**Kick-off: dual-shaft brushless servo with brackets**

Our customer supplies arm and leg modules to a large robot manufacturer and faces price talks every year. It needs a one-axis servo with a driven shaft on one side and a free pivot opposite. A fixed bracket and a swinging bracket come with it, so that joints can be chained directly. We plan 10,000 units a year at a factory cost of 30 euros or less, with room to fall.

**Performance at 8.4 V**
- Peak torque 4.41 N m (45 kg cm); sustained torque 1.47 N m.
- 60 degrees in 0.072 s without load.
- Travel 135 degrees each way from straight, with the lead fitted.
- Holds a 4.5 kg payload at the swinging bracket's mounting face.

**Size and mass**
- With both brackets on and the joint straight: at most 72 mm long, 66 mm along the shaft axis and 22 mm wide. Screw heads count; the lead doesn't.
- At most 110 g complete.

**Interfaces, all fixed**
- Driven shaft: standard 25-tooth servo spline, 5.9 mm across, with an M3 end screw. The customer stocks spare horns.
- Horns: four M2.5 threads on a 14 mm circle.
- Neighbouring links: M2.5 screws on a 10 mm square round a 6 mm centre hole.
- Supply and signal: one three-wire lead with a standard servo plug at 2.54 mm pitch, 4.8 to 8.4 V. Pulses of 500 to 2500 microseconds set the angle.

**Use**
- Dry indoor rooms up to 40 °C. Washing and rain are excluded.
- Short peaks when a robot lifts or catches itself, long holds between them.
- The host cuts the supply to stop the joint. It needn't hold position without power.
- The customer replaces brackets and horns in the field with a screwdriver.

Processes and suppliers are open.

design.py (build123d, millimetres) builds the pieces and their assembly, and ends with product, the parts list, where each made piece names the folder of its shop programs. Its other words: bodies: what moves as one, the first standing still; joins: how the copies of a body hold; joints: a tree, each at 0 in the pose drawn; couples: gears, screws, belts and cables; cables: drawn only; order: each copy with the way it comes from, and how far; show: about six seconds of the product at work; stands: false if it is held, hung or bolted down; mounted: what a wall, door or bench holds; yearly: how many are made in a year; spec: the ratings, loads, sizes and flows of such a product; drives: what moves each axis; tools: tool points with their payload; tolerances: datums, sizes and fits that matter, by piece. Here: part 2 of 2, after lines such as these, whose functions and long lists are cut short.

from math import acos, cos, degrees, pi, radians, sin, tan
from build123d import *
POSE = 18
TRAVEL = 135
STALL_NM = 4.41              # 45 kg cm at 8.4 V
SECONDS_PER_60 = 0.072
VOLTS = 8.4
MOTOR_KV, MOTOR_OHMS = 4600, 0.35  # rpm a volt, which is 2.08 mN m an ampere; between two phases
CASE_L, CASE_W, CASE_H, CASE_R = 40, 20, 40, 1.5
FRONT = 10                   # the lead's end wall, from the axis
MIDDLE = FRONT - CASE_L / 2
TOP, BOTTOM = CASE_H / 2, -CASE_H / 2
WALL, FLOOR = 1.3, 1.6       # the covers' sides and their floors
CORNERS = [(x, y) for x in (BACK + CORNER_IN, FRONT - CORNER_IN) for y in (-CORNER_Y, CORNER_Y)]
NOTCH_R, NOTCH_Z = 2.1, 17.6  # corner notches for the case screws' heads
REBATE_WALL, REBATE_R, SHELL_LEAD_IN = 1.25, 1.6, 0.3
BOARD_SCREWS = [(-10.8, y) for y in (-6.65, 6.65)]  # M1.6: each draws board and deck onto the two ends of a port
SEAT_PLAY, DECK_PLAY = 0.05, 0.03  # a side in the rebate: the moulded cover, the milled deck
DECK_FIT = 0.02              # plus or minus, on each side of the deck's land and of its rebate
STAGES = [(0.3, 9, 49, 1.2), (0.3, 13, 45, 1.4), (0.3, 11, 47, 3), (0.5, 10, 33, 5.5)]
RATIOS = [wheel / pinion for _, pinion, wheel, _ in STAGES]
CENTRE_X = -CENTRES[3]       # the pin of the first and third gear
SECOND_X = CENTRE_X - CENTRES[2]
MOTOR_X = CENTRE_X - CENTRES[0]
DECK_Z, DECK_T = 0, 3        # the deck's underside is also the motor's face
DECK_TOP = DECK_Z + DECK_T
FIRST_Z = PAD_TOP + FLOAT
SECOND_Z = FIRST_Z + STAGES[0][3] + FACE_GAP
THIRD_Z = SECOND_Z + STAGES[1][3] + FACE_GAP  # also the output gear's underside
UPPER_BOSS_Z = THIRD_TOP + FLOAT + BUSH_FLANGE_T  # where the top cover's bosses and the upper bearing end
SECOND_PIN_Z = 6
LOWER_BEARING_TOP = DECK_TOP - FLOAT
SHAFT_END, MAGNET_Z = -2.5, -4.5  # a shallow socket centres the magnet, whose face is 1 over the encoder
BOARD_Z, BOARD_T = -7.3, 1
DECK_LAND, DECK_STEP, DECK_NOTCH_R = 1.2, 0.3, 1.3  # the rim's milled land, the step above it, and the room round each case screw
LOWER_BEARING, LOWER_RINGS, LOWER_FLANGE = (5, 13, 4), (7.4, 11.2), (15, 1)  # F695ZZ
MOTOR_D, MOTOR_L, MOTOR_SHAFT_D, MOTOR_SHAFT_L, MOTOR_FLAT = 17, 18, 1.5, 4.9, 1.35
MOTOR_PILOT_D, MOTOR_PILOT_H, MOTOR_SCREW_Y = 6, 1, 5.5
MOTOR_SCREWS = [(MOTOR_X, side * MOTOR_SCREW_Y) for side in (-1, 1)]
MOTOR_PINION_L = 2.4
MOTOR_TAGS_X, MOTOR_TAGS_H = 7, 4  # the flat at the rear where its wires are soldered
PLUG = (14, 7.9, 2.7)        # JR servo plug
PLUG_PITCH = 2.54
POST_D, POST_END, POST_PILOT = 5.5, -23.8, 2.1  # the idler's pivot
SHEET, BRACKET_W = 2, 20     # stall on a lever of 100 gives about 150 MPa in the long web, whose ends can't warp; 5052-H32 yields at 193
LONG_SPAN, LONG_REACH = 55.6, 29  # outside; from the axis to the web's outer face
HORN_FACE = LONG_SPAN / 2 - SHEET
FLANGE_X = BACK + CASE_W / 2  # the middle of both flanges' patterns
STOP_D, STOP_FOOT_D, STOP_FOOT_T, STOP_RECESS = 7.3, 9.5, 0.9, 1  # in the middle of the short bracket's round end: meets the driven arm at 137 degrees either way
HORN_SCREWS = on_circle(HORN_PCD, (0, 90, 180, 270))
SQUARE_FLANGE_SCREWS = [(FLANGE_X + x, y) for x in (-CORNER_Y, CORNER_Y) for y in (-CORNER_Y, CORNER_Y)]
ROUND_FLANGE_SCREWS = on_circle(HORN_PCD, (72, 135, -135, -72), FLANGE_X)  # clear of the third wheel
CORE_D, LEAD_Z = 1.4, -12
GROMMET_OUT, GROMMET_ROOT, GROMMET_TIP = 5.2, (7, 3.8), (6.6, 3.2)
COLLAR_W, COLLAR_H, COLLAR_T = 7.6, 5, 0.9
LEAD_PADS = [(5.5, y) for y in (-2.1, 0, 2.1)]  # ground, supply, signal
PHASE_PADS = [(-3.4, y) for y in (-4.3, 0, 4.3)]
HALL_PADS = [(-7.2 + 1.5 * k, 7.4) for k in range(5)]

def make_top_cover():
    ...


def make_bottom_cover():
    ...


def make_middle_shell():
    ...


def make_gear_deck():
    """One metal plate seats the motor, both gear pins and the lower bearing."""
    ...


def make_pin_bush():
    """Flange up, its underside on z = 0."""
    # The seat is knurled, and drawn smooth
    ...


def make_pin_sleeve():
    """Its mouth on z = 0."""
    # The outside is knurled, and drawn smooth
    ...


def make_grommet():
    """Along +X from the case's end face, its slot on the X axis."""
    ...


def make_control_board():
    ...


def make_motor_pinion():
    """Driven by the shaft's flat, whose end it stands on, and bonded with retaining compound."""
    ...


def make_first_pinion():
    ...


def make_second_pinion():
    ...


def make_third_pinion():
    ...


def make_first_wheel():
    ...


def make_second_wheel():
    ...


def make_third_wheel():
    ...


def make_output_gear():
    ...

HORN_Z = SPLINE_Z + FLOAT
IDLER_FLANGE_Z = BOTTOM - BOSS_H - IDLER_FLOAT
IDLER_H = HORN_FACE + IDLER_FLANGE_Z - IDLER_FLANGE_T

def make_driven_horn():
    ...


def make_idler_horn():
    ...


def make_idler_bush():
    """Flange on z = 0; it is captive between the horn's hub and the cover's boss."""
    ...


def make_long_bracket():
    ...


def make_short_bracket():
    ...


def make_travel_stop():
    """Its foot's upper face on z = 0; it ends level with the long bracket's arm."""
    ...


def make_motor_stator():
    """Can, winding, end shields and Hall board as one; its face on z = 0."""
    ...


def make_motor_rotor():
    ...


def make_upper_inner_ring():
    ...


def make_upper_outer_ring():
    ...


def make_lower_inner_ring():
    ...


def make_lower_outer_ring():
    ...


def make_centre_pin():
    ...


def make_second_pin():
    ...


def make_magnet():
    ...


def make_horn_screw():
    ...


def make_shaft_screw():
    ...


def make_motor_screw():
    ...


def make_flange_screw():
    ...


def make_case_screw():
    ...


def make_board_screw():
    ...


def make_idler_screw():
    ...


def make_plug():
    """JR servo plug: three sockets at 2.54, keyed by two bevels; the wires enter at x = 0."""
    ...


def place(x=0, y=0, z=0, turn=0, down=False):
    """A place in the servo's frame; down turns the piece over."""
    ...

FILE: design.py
def meshed(wheel_turn, stage, toward):
    """The turn of a stage's pinion at which it meshes with its wheel; toward: from the wheel to the pinion."""
    _, pinion_teeth, wheel_teeth, _ = STAGES[stage]
    return (toward + 180 + ((toward - wheel_turn) * wheel_teeth - 180) / pinion_teeth) % (360 / pinion_teeth)


OUTPUT_TURN = -POSE
THIRD_TURN = meshed(OUTPUT_TURN, 3, 180)
SECOND_TURN = meshed(THIRD_TURN, 2, 180)
FIRST_TURN = meshed(SECOND_TURN, 1, 0)
MOTOR_TURN = meshed(FIRST_TURN, 0, 180)
ARM = place(turn=OUTPUT_TURN)


def spot(x, y, z):
    """A point of the servo's frame in the product's."""
    return [x, z, CASE_W / 2 - y]


def way(x, y, z):
    return [x, z, -y]


# The lead's middle core: out of the grommet on edge, under the moving web, then flat on the floor in a coil; 320 long.
# Each row: point, heading, and the way from the middle core to the brown one.
LIE = CORE_D / 2 + 0.05
COIL_AT, COIL_R, COIL_PITCH = (90, -16), 28, 7


def coil(angle):
    r, c, s = COIL_R - COIL_PITCH * (angle + 90) / 360, cos(radians(angle)), sin(radians(angle))
    return (COIL_AT[0] + r * c, COIL_AT[1] + r * s, LIE), (-s, c, 0), (-c, -s, 0)


LEAD_WAY = [((FRONT + GROMMET_OUT, LEAD_Z, CASE_W / 2), (1, 0, 0), (0, 0, 1)),
            ((23.5, -11.8, 7.8), (1, -0.05, -0.55), (0.45, 0, 1)),
            ((35, -15.6, 3), (1, -0.65, -0.15), (0.25, 0.15, 1)),
            ((45, -23, 2.4), (1, -0.7, 0), (0.2, 0.3, 1)),
            ((66, -38, 1.4), (1, -0.55, -0.05), (0.45, 0.8, 0.4)),
            *[coil(angle) for angle in range(-90, 451, 45)]]
PLUG_AT = (78, -11, 0)


def lead_core(side, pad, colour):
    """side: 1 brown, 0 red, -1 orange."""
    inside = [["frame", spot(*pad, BOARD_Z), way(0, 0, -1)],
              ["frame", spot(FRONT - WALL - COLLAR_T, -side * CORE_D, LEAD_Z), way(1, 0, 0)]]
    outside = [["frame", list(Vector(at) + Vector(across).normalized() * side * CORE_D), list(heading)] for at, heading, across in LEAD_WAY]
    end = ["frame", [PLUG_AT[0] + side * PLUG_PITCH, PLUG_AT[1], PLUG[2] / 2], [0, -1, 0]]
    return {"d": CORE_D, "finish": colour + " plastic", "through": [*inside, *outside, end]}


def wire(d, colour, *points):
    return {"d": d, "finish": colour + " plastic", "through": [["frame", spot(*at), way(*heading)] for at, heading in points]}


# The motor's wires hang in a slack bow under the board, clear of the idler's boss.
MOTOR_TAG_X, MOTOR_END = MOTOR_X + MOTOR_TAGS_X, DECK_Z - MOTOR_L
PHASE_WIRES = [wire(1.1, colour, ((MOTOR_TAG_X, 0.8 * y, MOTOR_END + 3), (1, 0, 0)), ((x - 3.6, 0.9 * y, MOTOR_END + 2.6), (1, 0, 0.15)),
                    ((x, y, MOTOR_END + 7), (0, 0, 1)), ((x, y, BOARD_Z), (0, 0, 1)))
               for (x, y), colour in zip(PHASE_PADS, ("yellow", "blue", "white"))]
HALL_WIRES = [wire(0.6, "grey", ((MOTOR_TAG_X, 1.6 - 0.8 * k, MOTOR_END + 0.8), (1, 0, 0)), ((x - 1.5, y - 2.4, MOTOR_END + 0.8), (0.7, 1, 0)),
                   ((x, y, MOTOR_END + 4), (0, 0, 1)), ((x, y, BOARD_Z), (0, 0, 1)))
              for k, (x, y) in enumerate(HALL_PADS)]

if __name__ == "__main__":
    horn_screw, flange_screw, case_screw = make_horn_screw(), make_flange_screw(), make_case_screw()
    motor_screw, board_screw = make_motor_screw(), make_board_screw()
    assembly = Compound(children=[
        place() * make_middle_shell(),  # Middle shell-1
        place() * make_top_cover(),  # Top cover-1
        place() * make_bottom_cover(),  # Bottom cover-1
        place() * make_short_bracket(),  # Short bracket-1
        place(FLANGE_X, 0, TOP + STOP_RECESS) * make_travel_stop(),  # Travel stop-1
        place() * make_gear_deck(),  # Gear deck-1
        place(CENTRE_X, 0, UPPER_BOSS_Z, down=True) * make_pin_bush(),  # Pin bush-1
        place(SECOND_X, 0, UPPER_BOSS_Z, down=True) * make_pin_sleeve(),  # Pin sleeve-1
        place(CENTRE_X, 0, DECK_Z) * make_centre_pin(),  # Centre pin-1
        place(SECOND_X, 0, SECOND_PIN_Z) * make_second_pin(),  # Second pin-1
        place(MOTOR_X, 0, DECK_Z) * make_motor_stator(),  # Motor stator-1
        place(MOTOR_X, 0, DECK_Z, MOTOR_TURN) * make_motor_rotor(),  # Motor rotor-1
        place(MOTOR_X, 0, DECK_Z + MOTOR_SHAFT_L - MOTOR_PINION_L, MOTOR_TURN) * make_motor_pinion(),  # Motor pinion-1
        place(CENTRE_X, 0, FIRST_Z, FIRST_TURN) * make_first_wheel(),  # First wheel-1
        place(CENTRE_X, 0, FIRST_Z, FIRST_TURN) * make_first_pinion(),  # First pinion-1
        place(SECOND_X, 0, SECOND_Z, SECOND_TURN) * make_second_wheel(),  # Second wheel-1
        place(SECOND_X, 0, SECOND_Z, SECOND_TURN) * make_second_pinion(),  # Second pinion-1
        place(CENTRE_X, 0, THIRD_Z, THIRD_TURN) * make_third_wheel(),  # Third wheel-1
        place(CENTRE_X, 0, THIRD_Z, THIRD_TURN) * make_third_pinion(),  # Third pinion-1
        ARM * make_output_gear(),  # Output gear-1
        place(z=LOWER_BEARING_TOP - LOWER_BEARING[2]) * make_lower_inner_ring(),  # Lower inner ring-1
        place(z=LOWER_BEARING_TOP - LOWER_BEARING[2]) * make_lower_outer_ring(),  # Lower outer ring-1
        place(z=UPPER_BOSS_Z) * make_upper_inner_ring(),  # Upper inner ring-1
        place(z=UPPER_BOSS_Z) * make_upper_outer_ring(),  # Upper outer ring-1
        place(z=MAGNET_Z) * make_magnet(),  # Magnet-1
        place(z=BOARD_Z) * make_control_board(),  # Control board-1
        place(FRONT, 0, LEAD_Z) * make_grommet(),  # Grommet-1
        Location(PLUG_AT, (0, 0, -90)) * make_plug(),  # Plug-1
        place(z=HORN_Z, turn=OUTPUT_TURN) * make_driven_horn(),  # Driven horn-1
        place(z=IDLER_FLANGE_Z, down=True) * make_idler_bush(),  # Idler bush-1
        place(z=IDLER_H - HORN_FACE, turn=OUTPUT_TURN, down=True) * make_idler_horn(),  # Idler horn-1
        ARM * make_long_bracket(),  # Long bracket-1
        place(z=HORN_FACE) * make_shaft_screw(),  # Shaft screw-1
        place(z=POST_END, down=True) * make_idler_screw(),  # Idler screw-1
        *[ARM * Location((x, y, LONG_SPAN / 2)) * horn_screw for x, y in HORN_SCREWS],  # Horn screw
        *[ARM * Location((x, y, -LONG_SPAN / 2), (180, 0, 0)) * horn_screw for x, y in HORN_SCREWS],  # Horn screw
        *[place(x, y, TOP + SHEET) * flange_screw for x, y in ROUND_FLANGE_SCREWS],  # Flange screw
        *[place(x, y, BOTTOM - SHEET, down=True) * flange_screw for x, y in SQUARE_FLANGE_SCREWS],  # Flange screw
        *[place(x, y, NOTCH_Z) * case_screw for x, y in CORNERS],  # Case screw
        *[place(x, y, DECK_TOP) * motor_screw for x, y in MOTOR_SCREWS],  # Motor screw
        *[place(x, y, BOARD_Z, down=True) * board_screw for x, y in BOARD_SCREWS],  # Board screw
    ])

copies = lambda name, first, last: [f"{name}-{k}" for k in range(first, last + 1)]
thread = lambda male, d, pitch, start, end: {"male": male, "d": d, "pitch": pitch, "from": list(start), "to": list(end)}
hinge = lambda name, body, x: {"name": name, "type": "hinge", "on": "frame", "moves": body, "at": spot(x, 0, 0), "axis": IDLER_SIDE}
put = lambda names, side, travel: {"put": names, "from": side, "travel": travel}
deck_sides = lambda inset: [{"at": [MIDDLE + x * (CASE_L / 2 - inset), y * (CASE_W / 2 - inset), DECK_Z + DECK_LAND / 2], "place": DECK_FIT}
                            for x, y in ((-1, 0), (1, 0), (0, -1), (0, 1))]
DRIVEN_SIDE, IDLER_SIDE = way(0, 0, 1), way(0, 0, -1)
MOTOR = f"brushless inner-rotor motor 17 x 18 with Hall sensors and flatted shaft, 8.4 V, 20 W, {MOTOR_KV} rpm/V, {MOTOR_OHMS} ohm, 26 mN m peak"
UPPER_NAME, LOWER_NAME = "ball bearing 686 open 6 x 13 x 3.5", "flanged ball bearing F695ZZ 5 x 13 x 4"
plastics_screw = lambda d, length, pitch, finish, grams: {
    "bought": f"pan head thread-forming screw for plastics {d} x {length}, blunt", "finish": finish, "material": "steel", "grams": grams,
    "threads": [thread(True, d, -pitch, (0, 0, 0), (0, 0, -length))]}
BLACK, STEEL, GEAR_STEEL = "#1b1b1b plastic", "stainless steel", "case-hardening steel 16MnCr5"

product = {
    "name": "Dual-shaft brushless robot servo with U brackets",
    "yearly": 10000,
    "pieces": {
        "Middle shell": {"folder": "middle_shell", "material": "aluminium 6063-T6", "finish": "black anodised"},
        "Top cover": {"folder": "top_cover", "material": "PA6-GF30", "finish": BLACK},
        "Bottom cover": {"folder": "bottom_cover", "material": "PA6-GF30", "finish": BLACK},
        "Gear deck": {"folder": "gear_deck", "material": "aluminium A380", "finish": "aluminium"},
        "Short bracket": {"folder": "short_bracket", "material": "aluminium 5052-H32", "finish": "anodised aluminium"},
        "Travel stop": {"folder": "travel_stop", "material": "aluminium 6061-T6", "finish": "anodised aluminium"},
        "Long bracket": {"folder": "long_bracket", "material": "aluminium 5052-H32", "finish": "anodised aluminium"},
        "Driven horn": {"folder": "driven_horn", "material": "aluminium 6061-T6", "finish": "anodised aluminium"},
        "Idler horn": {"folder": "idler_horn", "material": "aluminium 6061-T6", "finish": "anodised aluminium"},
        "Idler bush": {"folder": "idler_bush", "material": "acetal (POM)", "finish": BLACK},
        "Pin bush": {"folder": "pin_bush", "material": "brass C360", "finish": "brass"},
        "Pin sleeve": {"folder": "pin_sleeve", "material": "brass C360", "finish": "brass"},
        "Centre pin": {"folder": "centre_pin", "material": "bearing steel 100Cr6", "finish": "steel"},
        "Motor pinion": {"folder": "motor_pinion", "material": "brass C360", "finish": "brass"},
        "First wheel": {"folder": "first_wheel", "material": "stainless steel 303", "finish": STEEL},
        "First pinion": {"folder": "first_pinion", "material": GEAR_STEEL, "finish": "blackened steel"},
        "Second wheel": {"folder": "second_wheel", "material": "stainless steel 420", "finish": STEEL},
        "Second pinion": {"folder": "second_pinion", "material": GEAR_STEEL, "finish": "blackened steel"},
        "Third wheel": {"folder": "third_wheel", "material": GEAR_STEEL, "finish": "blackened steel"},
        "Third pinion": {"folder": "third_pinion", "material": GEAR_STEEL, "finish": "blackened steel"},
        "Output gear": {"folder": "output_gear", "material": GEAR_STEEL, "finish": "blackened steel"},
        "Control board": {"folder": "control_board", "material": "FR4", "finish": "green plastic"},
        "Grommet": {"folder": "grommet", "material": "rubber NBR", "finish": "black rubber"},
        "Motor stator": {"bought": MOTOR, "finish": STEEL, "grams": 15,
                         "threads": [thread(False, 1.6, 0.35, (0, side * MOTOR_SCREW_Y, 0), (0, side * MOTOR_SCREW_Y, -2.8)) for side in (-1, 1)]},
        "Motor rotor": {"bought": MOTOR, "finish": STEEL, "grams": 4},
        "Magnet": {"bought": "diametrically magnetised NdFeB magnet N35SH 4 x 2.5", "finish": "nickel", "grams": 0.24},
        "Upper inner ring": {"bought": UPPER_NAME, "finish": STEEL, "material": "bearing steel 100Cr6", "grams": 0.55},
        "Upper outer ring": {"bought": UPPER_NAME, "finish": STEEL, "material": "bearing steel 100Cr6", "grams": 1.35},
        "Lower inner ring": {"bought": LOWER_NAME, "finish": STEEL, "material": "bearing steel 100Cr6", "grams": 0.7},
        "Lower outer ring": {"bought": LOWER_NAME, "finish": STEEL, "material": "bearing steel 100Cr6", "grams": 2.1},
        "Second pin": {"bought": "hardened dowel pin ISO 8734 1.5 x 12", "finish": STEEL, "material": "bearing steel 100Cr6", "grams": 0.17},
        "Plug": {"bought": "JR servo plug, 3 sockets at 2.54", "finish": BLACK, "grams": 0.5},
        "Horn screw": {"bought": "ISO7045 M2.5x5", "finish": "nickel"},
        "Shaft screw": {"bought": "ISO7045 M3x6", "finish": "nickel"},
        "Motor screw": {"bought": "ISO7045 M1.6x5", "finish": "nickel"},
        "Board screw": {"bought": "ISO7045 M1.6x10", "finish": "nickel"},
        "Flange screw": plastics_screw(2, 6, 0.89, "nickel", 0.2),
        "Case screw": plastics_screw(2, 32, 0.89, "blackened steel", 0.65),
        "Idler screw": {"bought": "washer-head tapping screw 2.6 x 8", "finish": "blackened steel", "material": "steel", "grams": 0.5,
                        "threads": [thread(True, 2.6, -0.9, (0, 0, 0), (0, 0, -8))]},
    },
    "tolerances": {"Middle shell": {"features": deck_sides(REBATE_WALL)}, "Gear deck": {"features": deck_sides(REBATE_WALL + DECK_PLAY)}},
    "bodies": {
        "frame": ["Middle shell-1"],
        "arm": ["Output gear-1", "Lower inner ring-1", "Upper inner ring-1", "Magnet-1", "Driven horn-1",
                "Shaft screw-1", "Idler horn-1", "Idler bush-1", "Long bracket-1", *copies("Horn screw", 1, 8)],
        "third gear": ["Third pinion-1", "Third wheel-1"],
        "second gear": ["Second pinion-1", "Second wheel-1"],
        "first gear": ["First pinion-1", "First wheel-1"],
        "rotor": ["Motor rotor-1", "Motor pinion-1"],
    },
    # Teeth and pins are greased, the 0.1 between motor and shell is filled with thermal paste, and the machine screws go in
    # with medium thread locker; none of these is a piece or a join
    "joins": [["Motor pinion-1", "Motor rotor-1", "glue"], ["First wheel-1", "First pinion-1", "press"],
              ["Second wheel-1", "Second pinion-1", "press"], ["Third wheel-1", "Third pinion-1", "press"],
              ["Centre pin-1", "Gear deck-1", "press"], ["Second pin-1", "Gear deck-1", "press"], ["Lower outer ring-1", "Gear deck-1", "press"],
              ["Pin bush-1", "Top cover-1", "press"], ["Pin sleeve-1", "Top cover-1", "press"], ["Upper outer ring-1", "Top cover-1", "press"],
              ["Magnet-1", "Output gear-1", "glue"], ["Idler bush-1", "Idler horn-1", "press"],
              ["Travel stop-1", "Short bracket-1", "press"]],
    "joints": [{**hinge("output", "arm", 0), "range": [-TRAVEL - POSE, TRAVEL - POSE]},
               hinge("third gear", "third gear", CENTRE_X), hinge("second gear", "second gear", SECOND_X),
               hinge("first gear", "first gear", CENTRE_X), hinge("rotor", "rotor", MOTOR_X)],
    "couples": [{"follows": "third gear", "drive": "output", "ratio": -RATIOS[3], "between": ["Third pinion-1", "Output gear-1"]},
                {"follows": "second gear", "drive": "third gear", "ratio": -RATIOS[2], "between": ["Second pinion-1", "Third wheel-1"]},
                {"follows": "first gear", "drive": "second gear", "ratio": -RATIOS[1], "between": ["First pinion-1", "Second wheel-1"]},
                {"follows": "rotor", "drive": "first gear", "ratio": -RATIOS[0], "between": ["Motor pinion-1", "First wheel-1"]}],
    # Peak: the greased train passes about 75%, so it takes 22 mN m, 10.7 A in the winding and 5.2 A at the plug; each unit's current limit
    # is trimmed to it at the final test, and the 26 mN m of PHASE_AMPS still give it at 64%. Speed: 37500 rpm with the train's drag, 847 degrees/s.
    # Rated is a third of peak: 2.7 A and 2.5 W when held, 3.6 A and 4.4 W when lifting, 0.6 A at the plug; at 85 C the shell sheds only about 1.4 W, so a long hold needs the aluminium bottom cover.
    "drives": [{"joint": "output", "by": ["Motor stator-1", "Motor rotor-1"], "rated": round(STALL_NM / 3, 2), "peak": STALL_NM,
                "speed": round(60 / SECONDS_PER_60), "brake": False}],
    "tools": [{"on": "Long bracket-1", "at": [LONG_REACH * cos(radians(POSE)), 0, CASE_W / 2 + LONG_REACH * sin(radians(POSE))], "payload_kg": 4.5}],
    # Rails: VBAT, 4.8 to 8.4 V from the host through the plug and the red and brown cores, 7 A at most; VM, the same behind the shunt R11;
    # +3V3 from U2 on the board, 35 mA.
    # Motor: three half bridges Q1 to Q6 on VM, through the three phase wires. Its Hall sensors: +3V3 and three inputs of U1, through five wires.
    # Angle: the encoder U3 on the board reads the magnet all round, so the magnet needs no clocking. Its output jumps once a turn, so the shaft
    # is driven to mid-scale before the driven horn goes on, with the long bracket straight; U1 stores the zero at the final test.
    # Command pulse: the orange core to a timer input of U1.
    # Current: R11 and U4 to a comparator and an analogue input of U1. Heat: the thermistor R13 at the motor's ring, to an analogue input.
    # It has no brake, fan, fuse or stop button: the host stops the joint by cutting VBAT.
    # U1 commutates and closes the position loop. It ends each pulse at the current limit, folds back after 0.5 s to the plug's 3 A, and after
    # 2 s or from 70 C to rated torque; a load beyond that, and at 85 C any load, it lowers slowly, braked by the motor; that firmware is no part of this design
    # All eleven wires are soldered into the board on the bench, with the grommet on the lead. Once the board is screwed down, the motor's eight
    # are soldered to its tags, which stand clear of the shell; the order has no step for wires
    "cables": [*[lead_core(side, pad, colour) for side, pad, colour in zip((1, 0, -1), LEAD_PADS, ("#4a2020", "#d01010", "#f08018"))],
               *PHASE_WIRES, *HALL_WIRES],
    "order": [
        {"group": "first gear", "steps": [{"put": ["First pinion-1"]}, put(["First wheel-1"], IDLER_SIDE, 5)]},
        {"group": "second gear", "steps": [{"put": ["Second wheel-1"]}, put(["Second pinion-1"], DRIVEN_SIDE, 8)]},
        {"group": "third gear", "steps": [{"put": ["Third pinion-1"]}, put(["Third wheel-1"], DRIVEN_SIDE, 8)]},
        {"group": "motor", "steps": [{"put": ["Motor stator-1", "Motor rotor-1"]}, put(["Motor pinion-1"], DRIVEN_SIDE, 5)]},
        {"group": "output", "steps": [{"put": ["Output gear-1"]}, put(["Magnet-1"], IDLER_SIDE, 5)]},
        {"group": "top", "steps": [{"put": ["Top cover-1"]}, put(["Pin bush-1", "Pin sleeve-1"], IDLER_SIDE, 16),
                                   put(["Upper inner ring-1", "Upper outer ring-1"], IDLER_SIDE, 18)]},
        {"group": "idler", "steps": [{"put": ["Idler horn-1"]}, put(["Idler bush-1"], DRIVEN_SIDE, 5)]},
        {"group": "fixed bracket", "steps": [{"put": ["Short bracket-1"]}, put(["Travel stop-1"], IDLER_SIDE, 8)]},
        {"group": "deck", "steps": [
            {"put": ["Gear deck-1"]}, put(["Lower inner ring-1", "Lower outer ring-1"], DRIVEN_SIDE, 12), put(["Second pin-1"], DRIVEN_SIDE, 8),
            put(["@first gear"], [1, 0, 0], 30), put(["Centre pin-1"], DRIVEN_SIDE, 20),
            put(["@motor"], IDLER_SIDE, 10), put(copies("Motor screw", 1, 2), DRIVEN_SIDE, 22)]},
        {"put": ["Middle shell-1"]},
        put(["@deck"], DRIVEN_SIDE, 30),
        put(["Control board-1"], IDLER_SIDE, 15),
        put(copies("Board screw", 1, 2), IDLER_SIDE, 22),
        put(["Grommet-1"], IDLER_SIDE, 10),
        put(["@second gear"], DRIVEN_SIDE, 15),
        put(["@output"], DRIVEN_SIDE, 25),
        put(["@third gear"], DRIVEN_SIDE, 20),
        put(["@top"], DRIVEN_SIDE, 25),
        put(["Bottom cover-1"], IDLER_SIDE, 15),
        put(copies("Case screw", 1, 4), DRIVEN_SIDE, 42),
        put(["@fixed bracket"], [-1, 0, 0], 25),
        put(copies("Flange screw", 1, 4), DRIVEN_SIDE, 12),
        put(copies("Flange screw", 5, 8), IDLER_SIDE, 12),
        put(["Driven horn-1"], DRIVEN_SIDE, 8),
        put(["@idler"], IDLER_SIDE, 8),
        put(["Idler screw-1"], IDLER_SIDE, 12),
        put(["Long bracket-1"], [1, 0, 0], 40),
        put(["Shaft screw-1"], DRIVEN_SIDE, 10),
        put(copies("Horn screw", 1, 4), DRIVEN_SIDE, 10),
        put(copies("Horn screw", 5, 8), IDLER_SIDE, 10),
        put(["Plug-1"], [0, 0, 1], 30),
    ],
    "show": [{"move": {"output": 90 - POSE}, "seconds": 1}, {"move": {"output": TRAVEL - POSE}, "seconds": 1},
             {"move": {"output": 30 - POSE}, "seconds": 1.5}, {"move": {"output": 90 - POSE}, "seconds": 1}, {"move": {"output": 0}, "seconds": 1.5}],
    "stands": False,
    "mounted": ["Short bracket-1"],
    "spec": {"grams": 91, "volts": VOLTS, "loads": [{"joint": "output", "newton_metres": STALL_NM}]},
}
